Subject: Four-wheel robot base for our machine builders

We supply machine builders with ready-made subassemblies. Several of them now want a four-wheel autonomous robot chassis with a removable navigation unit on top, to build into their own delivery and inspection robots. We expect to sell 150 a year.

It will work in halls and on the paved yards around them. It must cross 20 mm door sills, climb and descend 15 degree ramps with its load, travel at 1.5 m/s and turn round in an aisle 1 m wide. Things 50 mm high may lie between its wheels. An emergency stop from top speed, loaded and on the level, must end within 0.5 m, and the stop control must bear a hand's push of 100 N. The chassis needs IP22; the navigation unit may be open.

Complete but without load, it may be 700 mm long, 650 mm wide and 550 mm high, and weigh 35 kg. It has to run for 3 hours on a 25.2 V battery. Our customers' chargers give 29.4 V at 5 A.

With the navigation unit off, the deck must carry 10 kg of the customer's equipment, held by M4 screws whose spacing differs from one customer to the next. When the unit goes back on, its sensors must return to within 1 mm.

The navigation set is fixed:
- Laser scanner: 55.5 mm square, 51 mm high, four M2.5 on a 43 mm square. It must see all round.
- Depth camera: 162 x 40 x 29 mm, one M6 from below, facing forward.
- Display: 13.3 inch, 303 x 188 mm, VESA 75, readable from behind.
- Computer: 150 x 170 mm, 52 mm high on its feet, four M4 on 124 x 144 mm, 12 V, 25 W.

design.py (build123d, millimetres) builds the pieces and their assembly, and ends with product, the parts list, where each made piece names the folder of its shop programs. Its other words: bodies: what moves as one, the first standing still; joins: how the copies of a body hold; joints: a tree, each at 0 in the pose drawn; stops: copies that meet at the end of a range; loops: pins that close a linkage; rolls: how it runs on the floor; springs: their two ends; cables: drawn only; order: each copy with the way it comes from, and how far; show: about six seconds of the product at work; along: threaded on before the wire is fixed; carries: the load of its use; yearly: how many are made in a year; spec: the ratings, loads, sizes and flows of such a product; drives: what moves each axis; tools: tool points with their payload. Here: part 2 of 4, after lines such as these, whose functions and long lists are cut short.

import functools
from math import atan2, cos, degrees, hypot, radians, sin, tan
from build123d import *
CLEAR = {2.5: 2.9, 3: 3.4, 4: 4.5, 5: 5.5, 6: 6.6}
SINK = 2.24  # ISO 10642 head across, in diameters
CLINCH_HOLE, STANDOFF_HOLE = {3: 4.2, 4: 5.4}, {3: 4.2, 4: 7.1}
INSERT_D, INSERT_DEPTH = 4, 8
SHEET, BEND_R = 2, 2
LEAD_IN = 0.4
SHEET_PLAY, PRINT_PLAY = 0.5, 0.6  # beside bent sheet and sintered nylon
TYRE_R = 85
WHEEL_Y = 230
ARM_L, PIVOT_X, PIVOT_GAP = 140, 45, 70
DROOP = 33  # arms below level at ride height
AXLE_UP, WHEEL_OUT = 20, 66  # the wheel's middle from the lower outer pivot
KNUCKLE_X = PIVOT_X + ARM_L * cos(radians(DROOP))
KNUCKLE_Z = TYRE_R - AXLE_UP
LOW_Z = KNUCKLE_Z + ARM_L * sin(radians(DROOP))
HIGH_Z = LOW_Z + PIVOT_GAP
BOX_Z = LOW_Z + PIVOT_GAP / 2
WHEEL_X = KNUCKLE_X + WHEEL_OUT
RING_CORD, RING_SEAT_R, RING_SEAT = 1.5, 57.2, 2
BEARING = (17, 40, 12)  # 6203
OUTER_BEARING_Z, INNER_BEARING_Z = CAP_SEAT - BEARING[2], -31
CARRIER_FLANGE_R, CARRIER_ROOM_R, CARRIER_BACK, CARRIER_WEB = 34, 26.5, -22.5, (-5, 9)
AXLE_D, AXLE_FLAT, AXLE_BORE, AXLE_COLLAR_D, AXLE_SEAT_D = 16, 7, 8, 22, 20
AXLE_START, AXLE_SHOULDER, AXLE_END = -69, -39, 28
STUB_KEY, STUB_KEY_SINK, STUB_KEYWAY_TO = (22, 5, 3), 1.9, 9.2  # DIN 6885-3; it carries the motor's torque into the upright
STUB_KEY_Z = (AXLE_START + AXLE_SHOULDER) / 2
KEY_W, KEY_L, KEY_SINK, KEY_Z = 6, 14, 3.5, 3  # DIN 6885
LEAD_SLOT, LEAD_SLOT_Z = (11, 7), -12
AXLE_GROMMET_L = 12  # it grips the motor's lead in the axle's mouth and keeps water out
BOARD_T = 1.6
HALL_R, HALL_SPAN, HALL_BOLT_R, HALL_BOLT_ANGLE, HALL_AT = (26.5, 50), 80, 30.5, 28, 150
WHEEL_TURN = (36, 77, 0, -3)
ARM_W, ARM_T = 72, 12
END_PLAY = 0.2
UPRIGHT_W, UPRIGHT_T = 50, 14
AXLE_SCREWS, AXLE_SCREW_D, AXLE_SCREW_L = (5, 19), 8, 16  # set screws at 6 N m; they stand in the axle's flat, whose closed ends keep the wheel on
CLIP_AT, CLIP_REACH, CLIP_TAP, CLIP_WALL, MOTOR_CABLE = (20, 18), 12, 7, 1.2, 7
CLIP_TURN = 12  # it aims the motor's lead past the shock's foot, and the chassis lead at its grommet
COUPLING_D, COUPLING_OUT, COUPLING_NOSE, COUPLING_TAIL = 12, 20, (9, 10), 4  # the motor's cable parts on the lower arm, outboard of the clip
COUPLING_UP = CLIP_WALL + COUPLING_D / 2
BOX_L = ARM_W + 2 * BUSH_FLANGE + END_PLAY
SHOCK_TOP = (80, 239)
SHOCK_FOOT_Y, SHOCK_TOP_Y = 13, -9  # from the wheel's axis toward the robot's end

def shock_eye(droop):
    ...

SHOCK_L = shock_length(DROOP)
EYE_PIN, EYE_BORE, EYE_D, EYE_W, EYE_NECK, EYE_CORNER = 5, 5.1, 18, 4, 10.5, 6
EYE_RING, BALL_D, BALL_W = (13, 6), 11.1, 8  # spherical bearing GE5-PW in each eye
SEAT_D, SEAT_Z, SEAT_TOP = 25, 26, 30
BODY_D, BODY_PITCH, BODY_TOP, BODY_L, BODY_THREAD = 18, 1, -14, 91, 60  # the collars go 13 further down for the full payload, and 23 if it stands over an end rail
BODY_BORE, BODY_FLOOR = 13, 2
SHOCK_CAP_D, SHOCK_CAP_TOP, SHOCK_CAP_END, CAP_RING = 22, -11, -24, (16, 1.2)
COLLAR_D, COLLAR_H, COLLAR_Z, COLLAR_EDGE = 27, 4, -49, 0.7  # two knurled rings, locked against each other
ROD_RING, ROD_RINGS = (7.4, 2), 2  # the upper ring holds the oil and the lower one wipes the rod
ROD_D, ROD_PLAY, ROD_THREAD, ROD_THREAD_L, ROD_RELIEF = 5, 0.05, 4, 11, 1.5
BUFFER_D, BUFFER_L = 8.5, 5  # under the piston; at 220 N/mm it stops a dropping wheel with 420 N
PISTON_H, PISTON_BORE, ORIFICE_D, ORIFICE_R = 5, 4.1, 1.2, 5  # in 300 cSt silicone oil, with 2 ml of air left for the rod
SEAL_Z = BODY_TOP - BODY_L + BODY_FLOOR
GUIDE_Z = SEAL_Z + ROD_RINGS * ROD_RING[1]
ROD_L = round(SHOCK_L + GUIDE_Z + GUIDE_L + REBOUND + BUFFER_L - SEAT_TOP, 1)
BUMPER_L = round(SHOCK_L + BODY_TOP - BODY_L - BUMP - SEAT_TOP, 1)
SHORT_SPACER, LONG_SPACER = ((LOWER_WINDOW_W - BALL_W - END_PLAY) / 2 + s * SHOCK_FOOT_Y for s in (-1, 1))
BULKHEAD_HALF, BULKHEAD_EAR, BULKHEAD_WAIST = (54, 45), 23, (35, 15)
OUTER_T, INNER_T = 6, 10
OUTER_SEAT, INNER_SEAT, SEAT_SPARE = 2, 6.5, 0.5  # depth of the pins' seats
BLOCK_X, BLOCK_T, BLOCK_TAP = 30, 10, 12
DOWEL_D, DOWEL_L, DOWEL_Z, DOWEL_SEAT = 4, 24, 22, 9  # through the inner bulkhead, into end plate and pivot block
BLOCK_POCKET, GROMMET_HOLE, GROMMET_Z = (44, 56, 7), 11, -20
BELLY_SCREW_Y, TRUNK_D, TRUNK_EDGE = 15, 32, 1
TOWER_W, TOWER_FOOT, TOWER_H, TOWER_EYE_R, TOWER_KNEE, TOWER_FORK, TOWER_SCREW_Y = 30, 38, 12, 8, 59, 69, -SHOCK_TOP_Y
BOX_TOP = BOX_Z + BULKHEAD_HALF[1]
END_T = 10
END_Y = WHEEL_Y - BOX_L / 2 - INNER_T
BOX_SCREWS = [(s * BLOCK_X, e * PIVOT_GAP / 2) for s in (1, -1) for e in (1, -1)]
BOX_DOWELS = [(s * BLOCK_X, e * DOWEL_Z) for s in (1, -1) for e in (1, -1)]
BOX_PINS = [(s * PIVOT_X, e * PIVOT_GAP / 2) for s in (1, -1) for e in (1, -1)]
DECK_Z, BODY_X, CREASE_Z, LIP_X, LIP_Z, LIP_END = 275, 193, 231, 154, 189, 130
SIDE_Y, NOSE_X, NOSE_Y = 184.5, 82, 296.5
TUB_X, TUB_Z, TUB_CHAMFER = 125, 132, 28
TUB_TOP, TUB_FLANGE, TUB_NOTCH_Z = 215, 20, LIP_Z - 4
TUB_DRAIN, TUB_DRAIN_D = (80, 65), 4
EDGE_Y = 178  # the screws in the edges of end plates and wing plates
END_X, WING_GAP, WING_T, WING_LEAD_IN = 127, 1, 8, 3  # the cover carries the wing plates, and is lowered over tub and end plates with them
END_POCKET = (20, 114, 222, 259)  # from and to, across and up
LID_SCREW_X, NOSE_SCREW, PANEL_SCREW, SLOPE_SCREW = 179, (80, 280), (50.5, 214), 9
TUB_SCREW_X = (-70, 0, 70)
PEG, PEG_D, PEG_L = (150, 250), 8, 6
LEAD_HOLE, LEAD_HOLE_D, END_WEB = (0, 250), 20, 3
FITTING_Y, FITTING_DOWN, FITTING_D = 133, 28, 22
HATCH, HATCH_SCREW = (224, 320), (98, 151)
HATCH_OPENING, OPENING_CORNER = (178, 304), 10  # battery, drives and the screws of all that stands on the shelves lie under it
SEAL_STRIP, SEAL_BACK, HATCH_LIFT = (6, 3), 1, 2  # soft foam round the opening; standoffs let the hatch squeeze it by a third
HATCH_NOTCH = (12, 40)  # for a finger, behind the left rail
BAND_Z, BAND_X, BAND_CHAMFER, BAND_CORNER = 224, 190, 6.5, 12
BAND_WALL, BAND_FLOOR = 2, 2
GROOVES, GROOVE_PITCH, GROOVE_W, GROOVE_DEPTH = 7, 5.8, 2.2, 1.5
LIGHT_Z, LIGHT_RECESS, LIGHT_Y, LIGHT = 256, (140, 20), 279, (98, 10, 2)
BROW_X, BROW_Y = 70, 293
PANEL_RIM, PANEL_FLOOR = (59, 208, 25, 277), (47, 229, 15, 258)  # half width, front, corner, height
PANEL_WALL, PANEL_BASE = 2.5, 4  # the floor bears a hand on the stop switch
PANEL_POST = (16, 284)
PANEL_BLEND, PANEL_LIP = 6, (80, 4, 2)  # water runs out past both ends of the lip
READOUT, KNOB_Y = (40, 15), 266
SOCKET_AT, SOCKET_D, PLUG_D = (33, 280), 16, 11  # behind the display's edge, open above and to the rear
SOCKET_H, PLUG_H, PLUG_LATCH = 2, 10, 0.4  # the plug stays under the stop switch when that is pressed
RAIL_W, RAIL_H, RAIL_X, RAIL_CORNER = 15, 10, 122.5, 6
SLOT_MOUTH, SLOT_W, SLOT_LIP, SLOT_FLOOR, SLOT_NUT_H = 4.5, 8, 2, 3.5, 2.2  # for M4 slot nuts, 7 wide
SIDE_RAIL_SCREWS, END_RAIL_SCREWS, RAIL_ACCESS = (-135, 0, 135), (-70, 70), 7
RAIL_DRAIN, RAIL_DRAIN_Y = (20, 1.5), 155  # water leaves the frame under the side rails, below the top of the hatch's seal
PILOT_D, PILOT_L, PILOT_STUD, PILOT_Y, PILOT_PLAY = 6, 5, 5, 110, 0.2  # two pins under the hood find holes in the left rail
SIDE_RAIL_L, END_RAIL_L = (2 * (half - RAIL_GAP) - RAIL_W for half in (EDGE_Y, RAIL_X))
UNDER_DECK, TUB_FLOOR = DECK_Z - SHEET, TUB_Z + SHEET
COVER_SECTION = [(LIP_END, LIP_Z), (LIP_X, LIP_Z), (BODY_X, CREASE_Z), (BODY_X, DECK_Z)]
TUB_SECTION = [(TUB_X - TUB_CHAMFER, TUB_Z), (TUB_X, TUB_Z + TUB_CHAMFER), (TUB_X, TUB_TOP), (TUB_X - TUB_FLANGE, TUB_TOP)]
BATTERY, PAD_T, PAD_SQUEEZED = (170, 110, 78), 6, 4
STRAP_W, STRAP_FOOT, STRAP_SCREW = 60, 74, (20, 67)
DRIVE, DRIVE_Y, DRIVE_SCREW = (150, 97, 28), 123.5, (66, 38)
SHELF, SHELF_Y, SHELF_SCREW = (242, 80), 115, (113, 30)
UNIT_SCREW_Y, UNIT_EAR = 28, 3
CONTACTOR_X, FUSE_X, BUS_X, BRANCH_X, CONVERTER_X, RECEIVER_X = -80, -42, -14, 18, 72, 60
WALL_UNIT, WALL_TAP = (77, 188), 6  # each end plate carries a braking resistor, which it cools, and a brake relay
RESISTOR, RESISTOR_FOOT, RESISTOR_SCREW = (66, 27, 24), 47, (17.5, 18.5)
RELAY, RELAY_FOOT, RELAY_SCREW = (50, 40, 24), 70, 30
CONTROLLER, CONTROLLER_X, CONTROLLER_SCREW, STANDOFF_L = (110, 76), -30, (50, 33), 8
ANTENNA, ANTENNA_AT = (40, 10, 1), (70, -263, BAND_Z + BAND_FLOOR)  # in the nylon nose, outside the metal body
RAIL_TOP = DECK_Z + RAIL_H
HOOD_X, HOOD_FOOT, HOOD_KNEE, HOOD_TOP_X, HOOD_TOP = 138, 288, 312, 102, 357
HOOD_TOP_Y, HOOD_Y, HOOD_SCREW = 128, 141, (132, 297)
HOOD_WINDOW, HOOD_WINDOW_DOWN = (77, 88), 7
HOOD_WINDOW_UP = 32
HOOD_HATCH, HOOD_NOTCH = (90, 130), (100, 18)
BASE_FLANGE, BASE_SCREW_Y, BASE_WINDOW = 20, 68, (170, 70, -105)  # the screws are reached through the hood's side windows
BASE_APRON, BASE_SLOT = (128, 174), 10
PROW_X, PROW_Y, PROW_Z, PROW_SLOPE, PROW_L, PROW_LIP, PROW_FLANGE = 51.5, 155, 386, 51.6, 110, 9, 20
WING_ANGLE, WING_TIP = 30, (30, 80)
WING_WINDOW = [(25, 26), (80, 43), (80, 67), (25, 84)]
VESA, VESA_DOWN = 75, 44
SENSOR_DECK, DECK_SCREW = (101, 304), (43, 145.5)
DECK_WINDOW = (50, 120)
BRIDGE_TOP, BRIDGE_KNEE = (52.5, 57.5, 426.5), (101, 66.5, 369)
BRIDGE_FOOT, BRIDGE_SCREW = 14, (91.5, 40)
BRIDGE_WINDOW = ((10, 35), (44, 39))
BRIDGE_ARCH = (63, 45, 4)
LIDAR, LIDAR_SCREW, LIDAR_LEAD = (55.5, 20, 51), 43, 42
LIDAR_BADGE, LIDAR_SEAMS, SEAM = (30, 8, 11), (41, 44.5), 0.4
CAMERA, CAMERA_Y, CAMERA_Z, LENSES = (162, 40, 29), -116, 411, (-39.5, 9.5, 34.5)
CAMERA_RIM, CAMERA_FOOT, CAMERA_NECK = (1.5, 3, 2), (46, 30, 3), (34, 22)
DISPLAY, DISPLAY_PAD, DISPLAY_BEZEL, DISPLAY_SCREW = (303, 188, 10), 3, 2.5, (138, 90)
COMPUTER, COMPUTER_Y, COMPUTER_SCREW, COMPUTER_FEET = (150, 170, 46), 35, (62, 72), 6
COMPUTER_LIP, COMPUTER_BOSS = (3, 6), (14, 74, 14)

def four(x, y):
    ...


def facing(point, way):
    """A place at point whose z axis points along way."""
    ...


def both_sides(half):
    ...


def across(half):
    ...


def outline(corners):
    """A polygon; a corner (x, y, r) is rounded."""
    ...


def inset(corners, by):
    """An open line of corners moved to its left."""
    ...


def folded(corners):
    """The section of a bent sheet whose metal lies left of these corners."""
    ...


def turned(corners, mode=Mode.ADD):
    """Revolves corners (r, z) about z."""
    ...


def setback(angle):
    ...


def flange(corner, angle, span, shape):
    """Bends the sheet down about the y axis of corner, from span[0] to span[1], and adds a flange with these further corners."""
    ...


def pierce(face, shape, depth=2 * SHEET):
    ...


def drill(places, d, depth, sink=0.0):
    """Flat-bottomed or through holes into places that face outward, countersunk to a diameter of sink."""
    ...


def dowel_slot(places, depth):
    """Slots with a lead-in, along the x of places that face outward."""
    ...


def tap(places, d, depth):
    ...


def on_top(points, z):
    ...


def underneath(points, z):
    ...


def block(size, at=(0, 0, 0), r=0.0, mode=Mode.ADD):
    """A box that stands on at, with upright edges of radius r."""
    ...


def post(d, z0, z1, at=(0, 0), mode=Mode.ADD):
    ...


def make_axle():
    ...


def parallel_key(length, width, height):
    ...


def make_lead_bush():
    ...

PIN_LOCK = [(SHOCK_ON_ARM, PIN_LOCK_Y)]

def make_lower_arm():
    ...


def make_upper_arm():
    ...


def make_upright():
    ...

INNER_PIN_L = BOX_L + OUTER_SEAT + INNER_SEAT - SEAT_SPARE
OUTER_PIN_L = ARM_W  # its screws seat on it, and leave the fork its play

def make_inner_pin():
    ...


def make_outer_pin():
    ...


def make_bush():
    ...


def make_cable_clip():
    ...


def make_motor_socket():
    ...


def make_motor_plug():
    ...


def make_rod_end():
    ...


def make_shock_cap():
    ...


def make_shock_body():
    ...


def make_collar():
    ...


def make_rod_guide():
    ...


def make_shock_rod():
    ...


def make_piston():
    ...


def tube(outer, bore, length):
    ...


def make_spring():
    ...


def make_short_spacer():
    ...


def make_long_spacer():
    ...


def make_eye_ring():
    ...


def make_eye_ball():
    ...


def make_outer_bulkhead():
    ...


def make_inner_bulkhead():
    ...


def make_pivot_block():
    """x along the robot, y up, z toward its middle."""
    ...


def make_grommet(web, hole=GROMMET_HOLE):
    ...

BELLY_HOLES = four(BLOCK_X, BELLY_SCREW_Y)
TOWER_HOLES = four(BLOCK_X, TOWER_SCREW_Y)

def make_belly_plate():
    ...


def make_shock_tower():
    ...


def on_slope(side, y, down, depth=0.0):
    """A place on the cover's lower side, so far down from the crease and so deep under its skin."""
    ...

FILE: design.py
def end_outline():
    """The end plate meets the tub's floor and the deck; the cover's lips pass its sides."""
    floor, knee, _ = inset([(0, TUB_Z), *TUB_SECTION[:3]], SHEET)[1:]
    wall = knee[0] - SHEET_PLAY
    return outline(both_sides([(floor[0] - SHEET_PLAY, floor[1], 4), (wall, knee[1], 4), (wall, LIP_Z - 2, 5.5), (END_X, LIP_Z + 7, 4), (END_X, UNDER_DECK, 2)]))


def inside_end(points):
    return [facing((x, END_Y - END_T, z), (0, -1, 0)) for x, z in points]


RESISTOR_HOLES, RELAY_HOLES = four(*RESISTOR_SCREW), [(s * RELAY_SCREW, 0) for s in (1, -1)]
RESISTOR_PLACE, RELAY_PLACE = (Plane((s * WALL_UNIT[0], END_Y - END_T, WALL_UNIT[1]), x_dir=(1, 0, 0), z_dir=(0, -1, 0)).location for s in (1, -1))
WALL_HOLES = [place * Pos(at) for place, holes in ((RESISTOR_PLACE, RESISTOR_HOLES), (RELAY_PLACE, RELAY_HOLES)) for at in holes]
END_PLATE_TAPS = [(on_top([(s * x, EDGE_Y) for x in (RAIL_X, END_RAIL_SCREWS[1]) for s in (1, -1)], UNDER_DECK), 3, 8), (underneath([(x, EDGE_Y) for x in TUB_SCREW_X], TUB_FLOOR), 4, 10)]
END_DOWEL, END_SLOT = (Plane((x, END_Y, BOX_Z + z), x_dir=(1, 0, 0), z_dir=(0, 1, 0)).location for x, z in BOX_DOWELS if z > 0)
DOWEL_RELIEFS = inside_end([(x, BOX_Z + z) for x, z in BOX_DOWELS if z < 0])  # the lower dowels stand clear in the end plate
BOLT_POCKET = (10, 5.5)


def make_end_plate():
    x0, x1, z0, z1 = END_POCKET
    with BuildPart() as plate:
        extrude(Plane.XZ.offset(-END_Y) * end_outline(), END_T, dir=(0, -1, 0))
        for s in (1, -1):
            extrude(Plane.XZ.offset(END_WEB - END_Y) * outline([(s * x, z, 6) for x, z in ((x0, z0), (x1, z0), (x1, z1), (x0, z1))]), END_T, dir=(0, -1, 0), mode=Mode.SUBTRACT)
        bolts = inside_end([(x, BOX_Z + z) for x, z in BOX_SCREWS])
        drill(bolts, CLEAR[5], END_T)
        drill(bolts, *BOLT_POCKET)
        drill([END_DOWEL], DOWEL_D, END_T, DOWEL_D + 2 * LEAD_IN)
        dowel_slot([END_SLOT], END_T)
        drill(DOWEL_RELIEFS, CLEAR[DOWEL_D], END_T)
        drill(inside_end([(0, BOX_Z)]), TRUNK_D, END_T, TRUNK_D + 2 * TRUNK_EDGE)
        drill(inside_end([LEAD_HOLE]), LEAD_HOLE_D, END_T)
        tap(WALL_HOLES, 3, WALL_TAP)
        for holes in END_PLATE_TAPS:
            tap(*holes)
    return plate.part


WING_TAPS = [Pos(LID_SCREW_X, 0, UNDER_DECK), on_slope(1, 0, SLOPE_SCREW, SHEET)]


def make_wing_plate():
    """It closes one end of the cover's side, and meets only the deck and the slope, where it is screwed on."""
    lip, crease, top = inset([*COVER_SECTION, (0, DECK_Z)], SHEET)[1:4]
    inner, foot, side, run = END_X + WING_GAP, lip[1] + SHEET_PLAY, top[0] - SHEET_PLAY, (crease[0] - lip[0]) / (crease[1] - lip[1])
    corners = [(inner, foot + 2 * WING_LEAD_IN), (inner + WING_LEAD_IN, foot), (lip[0] + SHEET_PLAY * run, foot, 4), (side, crease[1] - SHEET_PLAY / run, 4), (side, UNDER_DECK, 4), (inner, UNDER_DECK, 2)]
    with BuildPart() as plate:
        extrude(Plane.XZ * outline(corners), WING_T / 2, both=True)
        drill([facing((PEG[0], WING_T / 2, PEG[1]), (0, 1, 0))], PEG_D, WING_T)
        tap(WING_TAPS, 3, 8)
    return plate.part


TUB_HOLES = [(x, e * EDGE_Y) for e in (-1, 1) for x in TUB_SCREW_X]
DRIVE_HOLES = [(x, e * DRIVE_Y + y) for e in (-1, 1) for x, y in four(*DRIVE_SCREW)]
SHELF_HOLES = [(x, e * SHELF_Y + y) for e in (-1, 1) for x, y in four(*SHELF_SCREW)]


def make_tub():
    with BuildPart() as tub:
        extrude(Plane.XZ * folded([(-x, z) for x, z in reversed(TUB_SECTION)] + TUB_SECTION), END_Y, both=True)
        for e in (1, -1):  # end plates and wing plates pass here
            block((3 * TUB_X, 2 * END_T + 1, 50), (0, e * END_Y, TUB_NOTCH_Z), mode=Mode.SUBTRACT)
        drill(on_top(TUB_HOLES + DRIVE_HOLES, TUB_FLOOR), CLEAR[4], SHEET)
        drill(on_top(four(*TUB_DRAIN), TUB_FLOOR), TUB_DRAIN_D, SHEET)
        drill(on_top(four(*STRAP_SCREW), TUB_FLOOR) + on_top(SHELF_HOLES, TUB_TOP), CLINCH_HOLE[4], SHEET)
    return tub.part


def panel_plan(x, front, corner, grow=0.0, back=NOSE_Y):
    blend = PANEL_BLEND + grow
    return both_sides([(x - corner + 0.41 * grow, front - grow, blend), (x + grow, front + corner - 0.41 * grow, blend), (x + grow, back)])


LID_HOLES = four(LID_SCREW_X, EDGE_Y) + four(*NOSE_SCREW) + [(s * PANEL_SCREW[0], PANEL_SCREW[1]) for s in (1, -1)]
SLOPE_PLACES = [on_slope(s, e * EDGE_Y, SLOPE_SCREW) for s in (1, -1) for e in (1, -1)]
SIDE_RAIL_HOLES = [(s * RAIL_X, y) for s in (1, -1) for y in SIDE_RAIL_SCREWS]
END_RAIL_HOLES = [(x, e * EDGE_Y) for e in (1, -1) for x in END_RAIL_SCREWS]


def make_cover():
    flat = BODY_X - BEND_R - SHEET
    with BuildPart() as cover:
        extrude(Plane.XZ * folded(both_sides(COVER_SECTION)), SIDE_Y, both=True)
        with BuildSketch(Plane.XY.offset(UNDER_DECK)):
            for e in (1, -1):
                add(outline(both_sides([(flat, e * SIDE_Y), (flat, e * (SIDE_Y + 4.5)), (NOSE_X, e * NOSE_Y, BAND_CORNER)])))
        extrude(amount=SHEET)
        deck = Plane.XY.offset(DECK_Z)
        pierce(deck, outline(panel_plan(*PANEL_RIM[:3], PRINT_PLAY, NOSE_Y + 5)))
        block((2 * BROW_X + 1, 10, SHEET), (0, -BROW_Y - 5, UNDER_DECK), mode=Mode.SUBTRACT)
        block((*HATCH_OPENING, SHEET), (0, 0, UNDER_DECK), OPENING_CORNER, Mode.SUBTRACT)
        drill(on_top(LID_HOLES + END_RAIL_HOLES + four(RAIL_X, EDGE_Y), DECK_Z) + SLOPE_PLACES, CLEAR[3], SHEET)
        drill(on_top(SIDE_RAIL_HOLES, DECK_Z), CLINCH_HOLE[3], SHEET)
        drill(on_top(four(*HATCH_SCREW), DECK_Z), STANDOFF_HOLE[4], SHEET)
        drill([on_slope(s, FITTING_Y, FITTING_DOWN) for s in (1, -1)], FITTING_D + 0.3, SHEET)
    return cover.part


def make_hatch():
    with BuildPart() as hatch:
        block((*HATCH, SHEET), r=5)
        block((2 * HATCH_NOTCH[0], HATCH_NOTCH[1], SHEET), (HATCH[0] / 2, 0, 0), 8, Mode.SUBTRACT)
        drill(on_top(four(*HATCH_SCREW), SHEET), CLEAR[4], SHEET)
    return hatch.part


def make_hatch_seal():
    width, height = SEAL_STRIP
    with BuildPart() as seal:
        for by, mode in ((SEAL_BACK + width, Mode.ADD), (SEAL_BACK, Mode.SUBTRACT)):
            block((*[size + 2 * by for size in HATCH_OPENING], height), r=OPENING_CORNER + by, mode=mode)
    return seal.part


def band_plan(by=0.0):
    start, knee, nose, _ = inset([(BAND_X, END_Y), (BAND_X, NOSE_X + NOSE_Y - BAND_X - 1), (NOSE_X - 0.5, NOSE_Y - 0.5), (0, NOSE_Y - 0.5)], by)
    return outline(both_sides([start, knee, (*nose, BAND_CORNER - by)]))


def ribbed_end():
    """The shell that nose and tail share, drawn at the rear."""
    top = UNDER_DECK
    loft([Plane.XY.offset(BAND_Z) * band_plan(BAND_CHAMFER), Plane.XY.offset(BAND_Z + BAND_CHAMFER + 1) * band_plan()], ruled=True)
    extrude(Plane.XY.offset(top) * band_plan(), BAND_Z + BAND_CHAMFER + 1 - top)
    for k in range(GROOVES):
        with BuildSketch(Plane.XY.offset(top - 3 - k * GROOVE_PITCH)) as groove:
            add(band_plan(-1))
            add(band_plan(GROOVE_DEPTH), mode=Mode.SUBTRACT)
        extrude(groove.sketch, -GROOVE_W, mode=Mode.SUBTRACT)
    # hollow, with a well for the shocks and pegs into the wing plates
    wall, well = END_Y + BAND_WALL, 112
    diagonal = NOSE_X + NOSE_Y - 1 - 1.41 * (BAND_WALL + GROOVE_DEPTH)
    back = NOSE_Y - 0.5 - BAND_WALL - GROOVE_DEPTH
    for z, by in ((BAND_Z + BAND_FLOOR, 4), (BAND_Z + BAND_CHAMFER + 1, 0)):
        extrude(Plane.XY.offset(z) * outline(both_sides([(well, END_Y), (well, wall), (diagonal - 1.41 * by - wall, wall, 1), (diagonal - 0.41 * by - back, back - by, 6)])), top - z, mode=Mode.SUBTRACT)
    extrude(Plane.XY.offset(BAND_Z) * outline(both_sides([(well, END_Y), (well, 243), (well - 9, 252)])), BAND_FLOOR, mode=Mode.SUBTRACT)
    block((2 * BULKHEAD_WAIST[0], OUTER_T - 1, BAND_Z - BOX_TOP), (0, WHEEL_Y + (BOX_L + OUTER_T) / 2, BOX_TOP))
    for s in (1, -1):
        with Locations(facing((s * PEG[0], END_Y, PEG[1]), (0, -1, 0))):
            Cone(PEG_D / 2 - PRINT_PLAY, PEG_D / 2 - 1, PEG_L, align=(Align.CENTER, Align.CENTER, Align.MIN))
        block((12, 19, 11), (s * (NOSE_SCREW[0] - 1.5), NOSE_SCREW[1] + 3.5, top - 11), 4.5)
    drill(on_top([(s * NOSE_SCREW[0], NOSE_SCREW[1]) for s in (1, -1)], top), INSERT_D, INSERT_DEPTH)


def make_nose():
    (w, h), face = LIGHT_RECESS, NOSE_Y - 0.5
    with BuildPart() as nose:
        ribbed_end()
        block((w + 5, face - LIGHT_Y + BAND_FLOOR, h + 5), (0, (face + LIGHT_Y - BAND_FLOOR) / 2, LIGHT_Z - h / 2 - 2.5))
        with BuildSketch(Plane.XZ.offset(-LIGHT_Y)):
            with Locations((0, LIGHT_Z)):
                RectangleRounded(w, h, 3)
        extrude(amount=-20, mode=Mode.SUBTRACT)
        block((2 * BROW_X, face - BROW_Y - 0.3, SHEET + 1), (0, (face + BROW_Y + 0.3) / 2, UNDER_DECK))
        drill([facing((0, LIGHT_Y, LIGHT_Z), (0, 1, 0))], 6, BAND_FLOOR)  # the lamp's lead
    return nose.part


def panel_body(grow, back=NOSE_Y - 0.5):
    """Sections of the control panel's outside, from under its floor to its rim."""
    return [Plane.XY.offset(PANEL_FLOOR[3] - PANEL_BASE - grow) * outline(panel_plan(*PANEL_FLOOR[:3], PANEL_WALL + grow, back)),
            *[Plane.XY.offset(z) * outline(panel_plan(*PANEL_RIM[:3], grow, back)) for z in (UNDER_DECK, PANEL_RIM[3])]]


PANEL_POSTS = [(s * PANEL_POST[0], PANEL_POST[1]) for s in (1, -1)]


def make_tail():
    with BuildPart() as tail:
        ribbed_end()
        loft(panel_body(PRINT_PLAY, NOSE_Y + 5), ruled=True, mode=Mode.SUBTRACT)
        drill(on_top(PANEL_POSTS, BAND_Z + BAND_FLOOR), CLEAR[3], BAND_FLOOR)
    return tail.part


def readout_place():
    top, low = Vector(0, PANEL_RIM[1] + PANEL_WALL, PANEL_RIM[3]), Vector(0, PANEL_FLOOR[1], PANEL_FLOOR[3])
    return Plane((top + low) / 2, x_dir=(-1, 0, 0), z_dir=Vector(1, 0, 0).cross(low - top)).location


def make_control_panel():
    floor, rest = PANEL_FLOOR[3], BAND_Z + BAND_FLOOR
    with BuildPart() as panel:
        loft(panel_body(0), ruled=True)
        for s in (1, -1):
            with BuildSketch(Plane.XY.offset(UNDER_DECK)):
                with Locations((s * (PANEL_SCREW[0] - 5), PANEL_SCREW[1] + 5)):
                    SlotCenterToCenter(14, 9, rotation=-s * 45)
            extrude(amount=-10)
        for at in PANEL_POSTS:
            post(9, rest, floor - 1, at)
        loft([Plane.XY.offset(floor) * outline(panel_plan(*PANEL_FLOOR[:3], 0, NOSE_Y + 5)), Plane.XY.offset(PANEL_RIM[3]) * outline(panel_plan(*PANEL_RIM[:3], -PANEL_WALL, NOSE_Y + 5))], ruled=True, mode=Mode.SUBTRACT)
        block(PANEL_LIP, (0, NOSE_Y - 0.5 - PANEL_LIP[1] / 2, floor))
        with Locations(readout_place()):
            Box(READOUT[0] + PRINT_PLAY, READOUT[1] + PRINT_PLAY, 16, mode=Mode.SUBTRACT)
        drill([Pos(0, KNOB_Y, floor)], FITTING_D + PRINT_PLAY, PANEL_BASE)
        drill([Pos(*SOCKET_AT, floor)], SOCKET_D + PRINT_PLAY, PANEL_BASE)
        drill(on_top(LID_HOLES[-2:], UNDER_DECK) + underneath(PANEL_POSTS, rest), INSERT_D, INSERT_DEPTH)
    return panel.part


def rail_section():
    lip = RAIL_H - SLOT_LIP
    return outline(both_sides([(RAIL_W / 2, 0, 0.5), (RAIL_W / 2, RAIL_H, 1), (SLOT_MOUTH / 2, RAIL_H, 0.5), (SLOT_MOUTH / 2, lip), (SLOT_W / 2, lip, 0.4), (SLOT_W / 2, SLOT_FLOOR, 0.4)]))


def rail(length, screws):
    extrude(Plane.XZ * rail_section(), length / 2, both=True)
    drill(on_top([(0, y) for y in screws], RAIL_H), RAIL_ACCESS, RAIL_H - SLOT_FLOOR)
    drill(on_top([(0, y) for y in screws], SLOT_FLOOR), CLEAR[3], SLOT_FLOOR, 3 * SINK)


PILOT_HOLES = [(0, e * PILOT_Y) for e in (1, -1)]


def make_side_rail():
    with BuildPart() as piece:
        rail(SIDE_RAIL_L, SIDE_RAIL_SCREWS)
        drill(on_top(PILOT_HOLES, RAIL_H), PILOT_D + PILOT_PLAY, SLOT_LIP + 2)
        for e in (1, -1):
            block((RAIL_W, *RAIL_DRAIN), (0, e * RAIL_DRAIN_Y, 0), mode=Mode.SUBTRACT)
    return piece.part


def make_end_rail():
    with BuildPart() as piece:
        rail(END_RAIL_L, END_RAIL_SCREWS)
    return piece.part


def corner_groove():
    """The rails' slots run on round the corner."""
    m = SLOT_MOUTH / 2
    return outline([(m, m, m), (-RAIL_W, m), (-RAIL_W, -m), (-m, -m), (-m, -RAIL_W), (m, -RAIL_W)])


def make_rail_corner():
    h = RAIL_W / 2
    with BuildPart() as corner:
        extrude(outline([(-h, -h), (h, -h), (h, h - RAIL_CORNER, 2), (h - RAIL_CORNER, h, 2), (-h, h)]), RAIL_H)
        extrude(Plane.XY.offset(RAIL_H) * corner_groove(), -SLOT_LIP, mode=Mode.SUBTRACT)
        drill([Pos(0, 0, RAIL_H)], RAIL_ACCESS, SLOT_LIP)
        drill([Pos(0, 0, RAIL_H - SLOT_LIP)], CLEAR[3], RAIL_H, 3 * SINK)
    return corner.part


# ================================================================ inside the tub
def unit_holes(xs):
    return [(x, e * UNIT_SCREW_Y) for x in xs for e in (1, -1)]


REAR_UNITS = unit_holes([CONTACTOR_X, FUSE_X, BUS_X, BRANCH_X, CONVERTER_X])
CONTROLLER_HOLES = four(*CONTROLLER_SCREW)


def shelf(holes, d):
    with BuildPart() as plate:
        block((*SHELF, SHEET), r=4)
        drill(on_top(four(*SHELF_SCREW), SHEET), CLEAR[4], SHEET)
        drill(on_top(holes, SHEET), d, SHEET)
    return plate.part


def make_front_shelf():
    return shelf([(CONTROLLER_X + x, y) for x, y in CONTROLLER_HOLES], STANDOFF_HOLE[3])


def make_rear_shelf():
    return shelf(REAR_UNITS, CLINCH_HOLE[4])


def make_battery_strap():
    leg, top = BATTERY[1] / 2 + 2.5, PAD_SQUEEZED + BATTERY[2]
    with BuildPart() as strap:
        extrude(Plane.YZ * folded([(-STRAP_FOOT, 0), (-leg + SHEET, 0), (-leg + SHEET, top), (leg - SHEET, top), (leg - SHEET, 0), (STRAP_FOOT, 0)]), STRAP_W / 2, both=True)
        drill(on_top(four(*STRAP_SCREW), SHEET), CLEAR[4], SHEET)
    return strap.part


def make_battery_pad():
    with BuildPart() as pad:
        block((BATTERY[0] - 4, BATTERY[1] - 6, PAD_T), r=6)
    return pad.part


def make_battery():
    with BuildPart() as battery:
        block(BATTERY)
        fillet(battery.edges(), 3)
        block((20, 40, 10), (-58, 10, BATTERY[2]), 2)  # discharge socket
        block((16, 16, 8), (58, 10, BATTERY[2]), 2)  # charge socket
    return battery.part


def make_drive():
    with BuildPart() as drive:
        block(DRIVE, r=3)
        for x, w in ((-36, 44), (36, 44), (66, 12)):  # keyed plugs: phases and feedback of each motor, resistor
            block((w, 12, 12), (x, -4, DRIVE[2]))
        for x, w in ((-38, 26), (-62, 16), (50, 24)):  # supply, enable, CAN
            block((w, 12, 12), (x, -32, DRIVE[2]))
        drill(underneath(four(*DRIVE_SCREW), 0), 4, 8)
    return drive.part


def shelf_unit(width, height, terminals):
    with BuildPart() as unit:
        block((width, 2 * UNIT_SCREW_Y + 12, UNIT_EAR), r=3)
        block((width, 2 * UNIT_SCREW_Y - 12, height), r=3)
        for at in terminals:
            post(8, height, height + 6, at)
        drill(on_top(unit_holes([0]), UNIT_EAR), CLEAR[4], UNIT_EAR)
    return unit.part


def make_brake_resistor():
    length, width, height = RESISTOR
    with BuildPart() as resistor:
        block((length, RESISTOR_FOOT, UNIT_EAR), r=3)
        block(RESISTOR)
        for k in range(-2, 3):
            block((length, 2, 3), (0, k * width / 6, height - 3), mode=Mode.SUBTRACT)
        block((8, 14, 10), (-length / 2 - 4, 0, 8), 1)  # terminals
        drill(on_top(RESISTOR_HOLES, UNIT_EAR), CLEAR[3], UNIT_EAR)
    return resistor.part


RELAY_TERMINALS = {"near motor": (16, -10), "far motor": (16, 10), "coil": (-16, 10), "enable": (-16, -10)}


def make_brake_relay():
    with BuildPart() as relay:
        block((RELAY_FOOT, RELAY[1], UNIT_EAR), r=3)
        block(RELAY, r=3)
        for at in RELAY_TERMINALS.values():
            block((14, 10, 6), (*at, RELAY[2]), 1)
        drill(on_top(RELAY_HOLES, UNIT_EAR), CLEAR[3], UNIT_EAR)
    return relay.part


def make_receiver():
    with BuildPart() as receiver:
        block((26, 47, 14), r=2)
    return receiver.part


def make_antenna():
    with BuildPart() as antenna:
        block(ANTENNA, r=1)
    return antenna.part


def make_controller():
    with BuildPart() as board:
        block((*CONTROLLER, BOARD_T))
        drill(on_top(CONTROLLER_HOLES, BOARD_T), 3.2, BOARD_T)
    return board.part


# ================================================================ panel fittings; the panel's face is z = 0
def barrel(d, length, bezel, height):
    turned([(0, -length), (d / 2, -length), (d / 2, 0), (bezel / 2, 0), (bezel / 2, height - 1), (bezel / 2 - 1, height), (0, height)])


def make_stop_switch():
    with BuildPart() as switch:
        barrel(FITTING_D, 24, 40, 4)
        post(35, 1, 4, mode=Mode.SUBTRACT)  # the head sinks 3 into its bezel and latches; a turn of the bar frees it
        turned([(0, 1), (8, 1), (8, 4), (17, 4), (15, 9, 2), (0, 9)])
        with BuildSketch(Plane.XY.offset(8)):
            SlotOverall(32, 9, rotation=60)
        extrude(amount=7, taper=8)
    return switch.part


def make_power_button():
    with BuildPart() as button:
        barrel(FITTING_D, 20, 26, 2)
        turned([(8, 2), (8, 1), (9.5, 1), (9.5, 2)], Mode.SUBTRACT)
    return button.part


def make_charge_socket():
    with BuildPart() as socket:
        barrel(FITTING_D, 20, 26, 2)
        post(15, -6, 2, mode=Mode.SUBTRACT)
        post(3, -6, 0)
        with BuildSketch(Plane.XZ):  # the dust cap, open on its strap
            with BuildLine():
                ThreePointArc((10.5, 1), (20.5, 10.5), (30.5, 24))
                Line((30.5, 24), (32, 23.4))
                ThreePointArc((32, 23.4), (22, 9.8), (12.3, 1))
                Line((12.3, 1), (10.5, 1))
            make_face()
        extrude(amount=2, both=True)
        with Locations(facing((33, 0, 26.5), (1, 0, -0.7))):
            Cylinder(5.5, 2)
            Cylinder(2.5, 7)
    return socket.part


def make_hood_socket():
    with BuildPart() as socket:
        barrel(SOCKET_D, 14, 19, SOCKET_H)
        post(PLUG_D, -5, SOCKET_H, mode=Mode.SUBTRACT)
        post(PLUG_D + 2 * PLUG_LATCH, -3.5, -1.5, mode=Mode.SUBTRACT)
    return socket.part


def make_hood_plug():
    with BuildPart() as plug:
        turned([(0, -4), (PLUG_D / 2, -4), (PLUG_D / 2, -3.5), (PLUG_D / 2 + PLUG_LATCH, -1.5), (PLUG_D / 2, -1.5), (PLUG_D / 2, SOCKET_H), (7, SOCKET_H), (8, PLUG_H, 2), (0, PLUG_H)])
    return plug.part


def panel_nut(d):
    with BuildPart() as nut:
        with BuildSketch():
            RegularPolygon(d / 2 + 1.5, 6, major_radius=False)
            Circle(d / 2, mode=Mode.SUBTRACT)
        extrude(amount=3)
    return nut.part


def make_readout():
    with BuildPart() as readout:
        block((*READOUT, 9), (0, 0, -9))
        block((READOUT[0] + 3, READOUT[1] + 3, 1), r=1)
    return readout.part


def make_light():
    with BuildPart() as light:
        block(LIGHT, r=1)
    return light.part


# ================================================================ sensor hood
BASE_X = HOOD_X - SHEET
PILOTS = [(RAIL_X, y) for _, y in PILOT_HOLES]
COMPUTER_HOLES = [(x, COMPUTER_Y + y) for x, y in four(*COMPUTER_SCREW)]


def hood_screws(x):
    return [facing((s * x, e * HOOD_SCREW[0], HOOD_SCREW[1]), (s, 0, 0)) for s in (1, -1) for e in (1, -1)]


def make_hood_base():
    with BuildPart() as base:
        extrude(Plane.XZ * folded([(-BASE_X, RAIL_TOP + BASE_FLANGE), (-BASE_X, RAIL_TOP), (BASE_X, RAIL_TOP), (BASE_X, RAIL_TOP + BASE_FLANGE)]), HOOD_Y, both=True)
        block((2 * BASE_APRON[0], 2 * BASE_APRON[1], SHEET), (0, 0, RAIL_TOP), 6)
        block((*BASE_WINDOW[:2], SHEET), (0, BASE_WINDOW[2], RAIL_TOP), 8, Mode.SUBTRACT)
        with BuildSketch(Plane.XY.offset(RAIL_TOP)):  # the slot nuts show through these
            with Locations(four(RAIL_X, BASE_SCREW_Y)):
                SlotOverall(BASE_SLOT, CLEAR[4], rotation=90)
        extrude(amount=SHEET, mode=Mode.SUBTRACT)
        drill(on_top(COMPUTER_HOLES, RAIL_TOP + SHEET), CLEAR[4], SHEET)
        drill(on_top(PILOTS, RAIL_TOP + SHEET), CLINCH_HOLE[3], SHEET)
        drill(hood_screws(BASE_X), CLINCH_HOLE[4], SHEET)
    return base.part


def shoulder(side, top_x, top_z, knee_x, knee_z):
    """Where a level top bends into a slope: the corner, the slope's angle and its length."""
    corner = Plane((side * top_x, 0, top_z), x_dir=(side, 0, 0), z_dir=(0, 0, 1))
    return corner, degrees(atan2(top_z - knee_z, knee_x - top_x)), hypot(top_z - knee_z, knee_x - top_x)


def along(face, x):
    return Plane(face.location * Pos(x, 0, 0))


def make_hood():
    with BuildPart() as hood:
        for s in (1, -1):
            corner, angle, length = shoulder(s, HOOD_TOP_X, HOOD_TOP, HOOD_X, HOOD_KNEE)
            extrude(corner * outline(across([(-HOOD_TOP_X, HOOD_TOP_Y), (-setback(angle), HOOD_TOP_Y)])), -SHEET)
            end = length - setback(90 - angle)
            slope = flange(corner, angle, (-HOOD_TOP_Y, HOOD_TOP_Y), [(end, -HOOD_Y), (end, HOOD_Y)])
            skirt = flange(along(slope, length), 90 - angle, (-HOOD_Y, HOOD_Y), [(HOOD_KNEE - HOOD_FOOT, -HOOD_Y, 3), (HOOD_KNEE - HOOD_FOOT, HOOD_Y, 3)])
            pierce(slope, outline(across([(length - HOOD_WINDOW_UP, HOOD_WINDOW[0], 3), (end - 1, HOOD_WINDOW[1]), (length + 1, HOOD_WINDOW[1])])))
            pierce(skirt, outline(across([(-1, HOOD_WINDOW[1]), (HOOD_WINDOW_DOWN, HOOD_WINDOW[1], 3)])), SHEET + 0.5)
        for e in (1, -1):
            block((HOOD_NOTCH[0], 2 * HOOD_NOTCH[1], SHEET), (0, e * HOOD_TOP_Y, HOOD_TOP - SHEET), 6, Mode.SUBTRACT)
        block((*HOOD_HATCH, SHEET), (0, 0, HOOD_TOP - SHEET), 8, Mode.SUBTRACT)
        drill(on_top(four(*BRIDGE_SCREW), HOOD_TOP), CLEAR[3], SHEET)
        drill(hood_screws(HOOD_X), CLEAR[4], SHEET)
    return hood.part


PROW = Plane(Pos(0, PROW_Y, PROW_Z) * Rot(-PROW_SLOPE, 0, 0))  # the rear hood end's face, y down it

VESA_HOLES = [PROW.location * Pos(x, VESA_DOWN + y) for x, y in four(VESA / 2, VESA / 2)]


def make_hood_end():
    edge, reach = PROW_X - setback(WING_ANGLE), (HOOD_X + SHEET - PROW_X) / cos(radians(WING_ANGLE))
    top, low, relief = setback(PROW_SLOPE), PROW_L - setback(90 - PROW_SLOPE), 1.5

    def corner(x, y, way):
        return Plane(PROW.from_local_coords((x, y, 0)), x_dir=way, z_dir=PROW.z_dir)

    with BuildPart() as end:
        extrude(PROW * outline(both_sides([(edge, top), (edge, low)])), -SHEET)
        flange(corner(0, 0, -PROW.y_dir), PROW_SLOPE, (-edge, edge), [(PROW_FLANGE, -edge, 3), (PROW_FLANGE, edge, 3)])
        flange(corner(0, PROW_L, PROW.y_dir), 90 - PROW_SLOPE, (-edge, edge), [(PROW_LIP, -edge, 2), (PROW_LIP, edge, 2)])
        for s in (1, -1):
            def run(*spots):
                return sorted(s * y for y in spots)

            tip = reach - setback(90 - WING_ANGLE)
            wing = flange(corner(s * PROW_X, 0, (s, 0, 0)), WING_ANGLE, run(top + relief, low - relief), [(tip, y) for y in run(*WING_TIP)])
            pierce(wing, outline([(x, s * y, 3) for x, y in WING_WINDOW]))
            ear = [(11, s * (WING_TIP[0] + 6)), (38, s * 52, 8), (6, s * WING_TIP[1])]
            flange(along(wing, reach), 90 - WING_ANGLE, run(*WING_TIP), ear[::s])
        drill(VESA_HOLES, CLEAR[4], SHEET)
        drill(on_top([(s * DECK_SCREW[0], DECK_SCREW[1]) for s in (1, -1)], PROW_Z), CLINCH_HOLE[4], SHEET)
        drill(hood_screws(HOOD_X + SHEET)[::2], CLEAR[4], SHEET)
    return end.part


def make_sensor_deck():
    with BuildPart() as deck:
        block((*SENSOR_DECK, SHEET), r=3)
        block((*DECK_WINDOW, SHEET), r=8, mode=Mode.SUBTRACT)
        drill(on_top(four(*DECK_SCREW), SHEET), CLEAR[4], SHEET)
        drill([Pos(0, CAMERA_Y, SHEET)], CLEAR[6], SHEET)
    return deck.part


LIDAR_HOLES = four(LIDAR_SCREW / 2, LIDAR_SCREW / 2)


def make_bridge():
    (top_x, top_y, top_z), (knee_x, y, knee_z) = BRIDGE_TOP, BRIDGE_KNEE
    leg, (arch, arch_y, arch_down) = knee_z - HOOD_TOP, BRIDGE_ARCH
    with BuildPart() as bridge:
        for s in (1, -1):
            corner, angle, length = shoulder(s, top_x, top_z, knee_x, knee_z)
            extrude(corner * outline(across([(-top_x, top_y), (-setback(angle), top_y)])), -SHEET)
            end = length - setback(90 - angle)
            slope = flange(corner, angle, (-top_y, top_y), [(end, -y), (end, y)])
            side = flange(along(slope, length), 90 - angle, (-y, y), [(leg - setback(90), -y), (leg - setback(90), y)])
            flange(along(side, leg), 90, (-y, y), [(BRIDGE_FOOT, -y, 3), (BRIDGE_FOOT, y, 3)])
            pierce(slope, outline(across([(*spot, 3) for spot in BRIDGE_WINDOW])))
            pierce(slope, outline(across([(arch, arch_y - 2, 3), (end - 1, arch_y), (length + 1, arch_y)])), SHEET + 0.5)
            pierce(side, outline(across([(-1, arch_y), (arch_down, arch_y, 2)])), SHEET + 0.5)
        drill(on_top(LIDAR_HOLES, top_z), CLEAR[2.5], SHEET)
        drill([Pos(0, LIDAR_LEAD, top_z)], GROMMET_HOLE, SHEET)
        drill(on_top(four(*BRIDGE_SCREW), HOOD_TOP + SHEET), CLINCH_HOLE[3], SHEET)
    return bridge.part


def make_lidar():
    side, base, top = LIDAR
    with BuildPart() as lidar:
        block((side, side, base), r=7)
        chamfer(lidar.edges().group_by(Axis.Z)[-1], 1)
        turned([(0, base), (22.5, base), (22.5, 37, 1), (20, 37), (20, top, 3), (0, top)])
        for z in LIDAR_SEAMS:
            turned([(20 - SEAM, z), (21, z), (21, z + SEAM), (20 - SEAM, z + SEAM)], Mode.SUBTRACT)
        with BuildSketch(Plane.XZ.offset(side / 2)):
            with Locations((0, LIDAR_BADGE[2])):
                SlotOverall(*LIDAR_BADGE[:2])
        extrude(amount=-SEAM, mode=Mode.SUBTRACT)
        drill(underneath(LIDAR_HOLES, 0), 2.5, 6)
    return lidar.part


def make_camera():
    (w, depth, h), (rim, bevel, sunk) = CAMERA, CAMERA_RIM
    foot = PROW_Z + SHEET - CAMERA_Z
    with BuildPart() as camera:
        with BuildSketch(Plane.XZ):
            SlotOverall(w, h)
        extrude(amount=depth / 2, both=True)
        fillet(camera.edges().group_by(Axis.Y)[0] + camera.edges().group_by(Axis.Y)[-1], 1)
        for y, by in ((depth / 2, rim), (depth / 2 - sunk, rim + bevel)):
            with BuildSketch(Plane.XZ.offset(y)):
                SlotOverall(w - 2 * by, h - 2 * by)
        loft(ruled=True, mode=Mode.SUBTRACT)

        def front(spots):
            return [facing((x, sunk - depth / 2, z), (0, -1, 0)) for x, z in spots]

        drill(front([(x, 0) for x in LENSES]), 6, 4, 12)
        drill(front([(-60, 0), (60, 0), (-25.5, 5), (-25.5, -5)]), 2.5, 1)
        block(CAMERA_FOOT, (0, 0, foot), 5)
        block((*CAMERA_NECK, -foot - h / 2 + 1), (0, 0, foot), 3)
        drill(underneath([(0, 0)], foot), 6, 8)
    return camera.part


def make_display():
    w, h, t = DISPLAY
    with BuildPart() as display:
        block(DISPLAY, (0, 0, DISPLAY_PAD), 4)
        chamfer(display.edges().group_by(Axis.Z)[0] + display.edges().group_by(Axis.Z)[-1], 1)
        with BuildSketch(Plane.XY.offset(DISPLAY_PAD + t - DISPLAY_BEZEL)):  # the seam between bezel and back
            Rectangle(w, h)
            RectangleRounded(w - 2 * SEAM, h - 2 * SEAM, 4 - SEAM, mode=Mode.SUBTRACT)
        extrude(amount=SEAM, mode=Mode.SUBTRACT)
        for x, y in four(*DISPLAY_SCREW):  # the case's screws, sunk in its back
            with Locations(facing((x, y, DISPLAY_PAD), (0, 0, -1))):
                Cylinder(2.2, 2, mode=Mode.SUBTRACT)
                Cylinder(1.8, 1.3, align=(Align.CENTER, Align.CENTER, Align.MAX))
        block((VESA + 22, VESA + 22, DISPLAY_PAD), r=6)
        block((294, 166, 0.6), (0, -4, DISPLAY_PAD + t - 0.6), mode=Mode.SUBTRACT)  # 13.3 inch screen
        for y, size in ((-22, 12), (-5, 9), (8, 9), (20, 4), (30, 9)):  # ports
            block((8, size, 3.5), (-w / 2, y, DISPLAY_PAD + 3), mode=Mode.SUBTRACT)
        drill(underneath(four(VESA / 2, VESA / 2), 0), 4, 8)  # VESA 75
    return display.part


def make_computer():
    with BuildPart() as computer:
        block(COMPUTER, (0, 0, COMPUTER_FEET))
        fillet(computer.edges(), 6)
        block((COMPUTER[0] + 2 * COMPUTER_LIP[0], COMPUTER[1] - 12, COMPUTER_LIP[1]), (0, 0, COMPUTER_FEET), 2)
        boss = facing((-COMPUTER[0] / 2, *COMPUTER_BOSS[1:]), (-1, 0, 0))
        with Locations(boss):
            Cylinder(COMPUTER_BOSS[0] / 2, COMPUTER_BOSS[0])
        drill([boss * Pos(0, 0, COMPUTER_BOSS[0] / 2)], 6, 5)
        for at in four(*COMPUTER_SCREW):
            post(12, 0, COMPUTER_FEET + 1, at)
        for k in range(-5, 6):  # cooling fins
            block((5, COMPUTER[1], 5), (11 * k, 0, COMPUTER_FEET + COMPUTER[2] - 5), mode=Mode.SUBTRACT)
        drill(underneath(four(*COMPUTER_SCREW), 0), 4, 8)
    return computer.part


# ================================================================ standard parts
HEX_KEY = {2.5: 1.5, 3: 2, 4: 2.5, 5: 3, 6: 4}


@functools.cache
def screw(standard, d, length):
    """ISO 4762 cap, ISO 7380 button or ISO 10642 countersunk head."""
    r = d / 2
    if standard == "ISO4762":
        wide, high = {3: 2.75, 4: 3.5, 5: 4.25}[d], d
        head = [(r, 0), (wide, 0), (wide, 0.9 * d), (0.9 * wide, d), (0, d)]
    elif standard == "ISO7380":
        wide, high = {2.5: 2.35, 3: 2.85, 4: 3.8, 6: 5.25}[d], 0.55 * d
        head = [(r, 0), (wide, 0), (wide, 0.15 * high), (0.9 * wide, 0.4 * high), (0.4 * wide + 0.15, high), (0, high)]
    else:
        high = 0
        head = [(r, r - r * SINK), (r * SINK, 0), (0, 0)]
    with BuildPart() as part:
        turned([(0, -length), (0.78 * r, -length), (r, 0.12 * d - length), *head])
        with BuildSketch(Plane.XY.offset(high)):
            RegularPolygon(HEX_KEY[d] / 2, 6, major_radius=False)
        extrude(amount=-0.35 * d, mode=Mode.SUBTRACT)
    return part.part


@functools.cache
def clinch_nut(d):
    wide, high = {3: (3.15, 1.5), 4: (3.95, 2)}[d]
    with BuildPart() as nut:
        turned([(d / 2, -0.9), (CLINCH_HOLE[d] / 2, -0.9), (CLINCH_HOLE[d] / 2, 0), (wide, 0), (wide, high), (d / 2, high)])
    return nut.part


def locknut(d):
    flats, body, high = {3: (5.5, 2.4, 4), 4: (7, 3.2, 5), 5: (8, 4.7, 6.2)}[d]
    with BuildPart() as nut:
        with BuildSketch():
            RegularPolygon(flats / 2, 6, major_radius=False)
        extrude(amount=body)
        post(0.94 * flats, body, high)
        post(d, 0, high, mode=Mode.SUBTRACT)
    return nut.part


def set_screw(d, length):
    r = d / 2
    with BuildPart() as part:
        turned([(0, -length), (0.78 * r, -length), (r, 0.12 * d - length), (r, 0), (0, 0)])
        with BuildSketch():
            RegularPolygon(d / 4, 6, major_radius=False)
        extrude(amount=-0.4 * d, mode=Mode.SUBTRACT)
    return part.part


def slot_nut():
    """Its sprung ball bears on the slot's floor, so that it stays where it is set."""
    with BuildPart() as nut:
        block((7, 14, SLOT_NUT_H), (0, 3, 0))
        post(4, SLOT_FLOOR + SLOT_LIP + SLOT_NUT_H - RAIL_H, 0, (0, 7))
        post(4, 0, SLOT_NUT_H, mode=Mode.SUBTRACT)
    return nut.part


def pilot_pin():
    r = PILOT_D / 2
    with BuildPart() as pin:
        turned([(0, PILOT_STUD), (1.5, PILOT_STUD), (1.5, 0), (r, 0), (r, 2.5 - PILOT_L), (r - 1.2, -PILOT_L), (0, -PILOT_L)])
        with BuildSketch(Plane.XY.offset(-PILOT_L)):
            RegularPolygon(HEX_KEY[3] / 2, 6, major_radius=False)
        extrude(amount=2, mode=Mode.SUBTRACT)
    return pin.part


def o_ring(bore, cord):
    with BuildPart() as ring:
        Torus((bore + cord) / 2, cord / 2)
    return ring.part


def rod(d, length):
    with BuildPart() as part:
        post(d, 0, length)
    return part.part


def insert():
    with BuildPart() as part:
        turned([(1.5, 0), (INSERT_D / 2, 0), (INSERT_D / 2, -6), (1.5, -6)])
    return part.part


# ================================================================ places
CORNERS = {"front left": (1, -1), "front right": (-1, -1), "rear left": (1, 1), "rear right": (-1, 1)}
corners = [Pos(0, e * WHEEL_Y, 0) * Rot(0, 0, 90 - 90 * s) for s, e in CORNERS.values()]  # x outboard
inward = [-s * e for s, e in CORNERS.values()]  # the corner's y that points to the tub
lower_arms = [c * Pos(PIVOT_X, 0, LOW_Z) * Rot(0, DROOP, 0) for c in corners]
upper_arms = [c * Pos(PIVOT_X, 0, HIGH_Z) * Rot(0, DROOP, 0) for c in corners]
uprights = [c * Pos(KNUCKLE_X, 0, KNUCKLE_Z) for c in corners]
axles = [c * Pos(WHEEL_X, 0, TYRE_R) * Rot(0, 90, 0) for c in corners]
wheels = [a * Rot(0, 0, turn) for a, turn in zip(axles, WHEEL_TURN)]
low_balls, top_balls = ([c * facing((x, -way * y, z), (0, -way, 0)) for c, way in zip(corners, inward)] for (x, z), y in ((shock_eye(DROOP), SHOCK_FOOT_Y), (SHOCK_TOP, SHOCK_TOP_Y)))  # z toward the robot's end
shock_ways = [top.position - low.position for low, top in zip(low_balls, top_balls)]
shock_feet = [Plane(low.position, x_dir=Vector(0, 1, 0).cross(way), z_dir=way).location for low, way in zip(low_balls, shock_ways)]
shock_heads = [foot * Pos(0, 0, SHOCK_L) for foot in shock_feet]
clips = [arm * Pos(CLIP_AT[0], way * CLIP_AT[1], ARM_T / 2) * Rot(0, 0, way * (CLIP_TURN - 90)) for arm, way in zip(lower_arms, inward)]
couplings = [clip * facing((CLIP_REACH, way * COUPLING_OUT, COUPLING_UP), (0, way, 0)) for clip, way in zip(clips, inward)]  # z outboard
ends = [Rot(0, 0, 180), Rot(0, 0, 0)]  # front, rear
wings = [Pos(0, e * EDGE_Y) * Rot(0, 0, 90 - 90 * s) for s in (1, -1) for e in (1, -1)]
boxes = [end * Plane((0, WHEEL_Y, BOX_Z), x_dir=(-1, 0, 0), z_dir=(0, 1, 0)).location for end in ends]
pivot_blocks = [c * Plane((BLOCK_X, 0, BOX_Z), x_dir=(0, -1, 0), z_dir=(-1, 0, 0)).location for c in corners]
front_shelf, rear_shelf = Pos(0, -SHELF_Y, TUB_TOP), Pos(0, SHELF_Y, TUB_TOP)
flip = Rot(180, 0, 0)


def copies(piece, frames, places=(Location(),)):
    """The piece at each of places in each of frames."""
    return [frame * place * piece for frame in frames for place in places]


def put(piece, places):
    return [place * piece for place in places]


def sideways(x, y, z=0.0):
    """Two places at y and -y that face away from each other."""
    return [facing((x, s * y, z), (0, s, 0)) for s in (1, -1)]


def up(z):
    return [Pos(0, 0, z)]


def along_axle(y, z):
    """A place on the axle's side whose x runs along it."""
    return [Plane((0, y, z), x_dir=(0, 0, 1), z_dir=(0, y, 0)).location]


if __name__ == "__main__":
    inner_ring, outer_ring = tube(24.4, BEARING[0], BEARING[2]), tube(BEARING[1], 24.9, BEARING[2])
    bearings = up(OUTER_BEARING_Z) + up(INNER_BEARING_Z)
    hall = Rot(0, 0, HALL_AT) * Pos(0, 0, CARRIER_BACK - BOARD_T)
    bush = make_bush()
    assembly = Compound(children=[
        Location() * make_tub(),  # Tub-1
        *put(make_end_plate(), ends),  # End plate
        *copies(make_grommet(END_T, LEAD_HOLE_D), ends, [facing((LEAD_HOLE[0], END_Y - END_T, LEAD_HOLE[1]), (0, 1, 0))]),  # Lead grommet
        *put(screw("ISO7380", 4, 10), underneath(TUB_HOLES, TUB_Z)),  # Tub screw
        *copies(make_inner_bulkhead(), boxes, up(-BOX_L / 2 - INNER_T)),  # Inner bulkhead
        *copies(rod(DOWEL_D, DOWEL_L), boxes, on_top(BOX_DOWELS, -(BOX_L + INNER_T + DOWEL_L) / 2)),  # Dowel
        *copies(make_outer_bulkhead(), boxes, up(BOX_L / 2)),  # Outer bulkhead
        *put(make_pivot_block(), pivot_blocks),  # Pivot block
        *copies(make_grommet(BLOCK_T - BLOCK_POCKET[2]), pivot_blocks, [Pos(0, GROMMET_Z, -BLOCK_T / 2)]),  # Grommet
        *copies(screw("ISO4762", 5, 25), boxes, underneath(BOX_SCREWS, BOLT_POCKET[1] - BOX_L / 2 - INNER_T - END_T)),  # Box bolt
        *copies(screw("ISO10642", 5, 16), boxes, on_top(BOX_SCREWS, BOX_L / 2 + OUTER_T)),  # Bulkhead screw
        *copies(make_inner_pin(), boxes, on_top(BOX_PINS, BOX_L / 2 + OUTER_SEAT - INNER_PIN_L)),  # Inner pin
        *copies(screw("ISO10642", 4, 12), boxes, on_top(BOX_PINS, BOX_L / 2 + OUTER_T)),  # Inner pin screw
        *copies(make_belly_plate(), ends, [Pos(0, WHEEL_Y, BOX_Z - BULKHEAD_HALF[1])]),  # Belly plate
        *copies(screw("ISO7380", 3, 8), [end * Pos(0, WHEEL_Y) for end in ends], underneath(BELLY_HOLES, BOX_Z - BULKHEAD_HALF[1])),  # Belly screw
        *copies(make_shock_tower(), ends, [Pos(0, WHEEL_Y + SHOCK_TOP_Y, BOX_TOP)]),  # Shock tower
        *copies(screw("ISO4762", 4, 20), [end * Pos(0, WHEEL_Y + SHOCK_TOP_Y) for end in ends], on_top(TOWER_HOLES, BOX_TOP + TOWER_H)),  # Tower screw
        *copies(screw("ISO4762", 5, 40), top_balls, up(TOWER_W / 2)),  # Shock bolt
        *copies(locknut(5), top_balls, underneath([(0, 0)], -TOWER_W / 2)),  # Shock bolt nut
        # wishbones
        *put(make_lower_arm(), lower_arms),  # Lower arm
        *put(make_upper_arm(), upper_arms),  # Upper arm
        *put(make_upright(), uprights),  # Upright
        *copies(bush, lower_arms, sideways(0, ARM_W / 2)),  # Lower bush
        *copies(bush, upper_arms, sideways(0, ARM_W / 2)),  # Upper bush
        *copies(bush, uprights, sideways(0, UPRIGHT_W / 2) + sideways(0, UPRIGHT_W / 2, PIVOT_GAP)),  # Upright bush
        *copies(make_outer_pin(), lower_arms + upper_arms, [facing((ARM_L, -OUTER_PIN_L / 2, 0), (0, 1, 0))]),  # Outer pin
        *copies(screw("ISO7380", 4, 8), lower_arms + upper_arms, sideways(ARM_L, ARM_W / 2)),  # Outer pin screw
        *copies(set_screw(AXLE_SCREW_D, AXLE_SCREW_L), uprights, [facing((x, AXLE_FLAT + AXLE_SCREW_L, AXLE_UP), (0, 1, 0)) for x in AXLE_SCREWS]),  # Axle screw
        *put(make_cable_clip(), clips),  # Cable clip
        *copies(screw("ISO7380", 3, 8), clips, up(2)),  # Clip screw
        *copies(make_motor_socket(), couplings, [flip]),  # Motor socket
        *put(make_motor_plug(), couplings),  # Motor plug
        # shocks
        *copies(rod(EYE_PIN, 70), low_balls, up(-35 - SHOCK_FOOT_Y)),  # Shock pin
        *copies(set_screw(3, 3), lower_arms, underneath(PIN_LOCK, -EYE_PIN / 2 - 3)),  # Pin lock
        *copies(make_short_spacer(), low_balls, up((BALL_W + END_PLAY) / 2)),  # Short spacer
        *copies(make_long_spacer(), low_balls, up(-(BALL_W + END_PLAY) / 2 - LONG_SPACER)),  # Long spacer
        *put(make_eye_ball(), low_balls + top_balls),  # Eye ball
        *copies(make_eye_ring(), shock_feet + shock_heads, [Rot(90, 0, 0)]),  # Eye ring
        *put(make_rod_end(), shock_feet),  # Rod end
        *copies(make_shock_rod(), shock_feet, up(SEAT_TOP)),  # Shock rod
        *copies(tube(12, ROD_D, BUMPER_L), shock_feet, up(SEAT_TOP)),  # Bumper
        *copies(tube(BUFFER_D, ROD_D, BUFFER_L), shock_feet, up(SEAT_TOP + ROD_L - BUFFER_L)),  # Rebound buffer
        *copies(make_piston(), shock_feet, up(SEAT_TOP + ROD_L)),  # Piston
        *copies(locknut(4), shock_feet, up(SEAT_TOP + ROD_L + PISTON_H)),  # Piston nut
        *copies(make_spring(), shock_feet, up(SEAT_Z)),  # Spring
        *put(make_shock_body(), shock_heads),  # Shock body
        *put(make_shock_cap(), shock_heads),  # Shock cap
        *copies(make_collar(), shock_heads, up(COLLAR_Z) + up(COLLAR_Z + COLLAR_H)),  # Collar
        *copies(make_rod_guide(), shock_heads, up(GUIDE_Z)),  # Rod guide
        *copies(o_ring(ROD_D, RING_CORD), shock_heads, [Pos(0, 0, SEAL_Z + (n + 0.5) * ROD_RING[1]) for n in range(ROD_RINGS)]),  # Rod seal
        *copies(o_ring(BODY_BORE, RING_CORD), shock_heads, up(BODY_TOP + CAP_RING[1] / 2)),  # Cap seal
        # hub motors: what stands still
        *put(make_axle(), axles),  # Axle
        *copies(parallel_key(KEY_L, KEY_W, KEY_W), axles, along_axle(AXLE_SEAT_D / 2 - KEY_SINK, KEY_Z)),  # Key
        *copies(parallel_key(*STUB_KEY), axles, along_axle(STUB_KEY_SINK - AXLE_D / 2, STUB_KEY_Z)),  # Stub key
        *copies(make_lead_bush(), axles, along_axle(AXLE_BORE / 2, LEAD_SLOT_Z)),  # Lead bush
        *copies(tube(AXLE_BORE, MOTOR_CABLE, AXLE_GROMMET_L), axles, up(AXLE_START)),  # Axle grommet
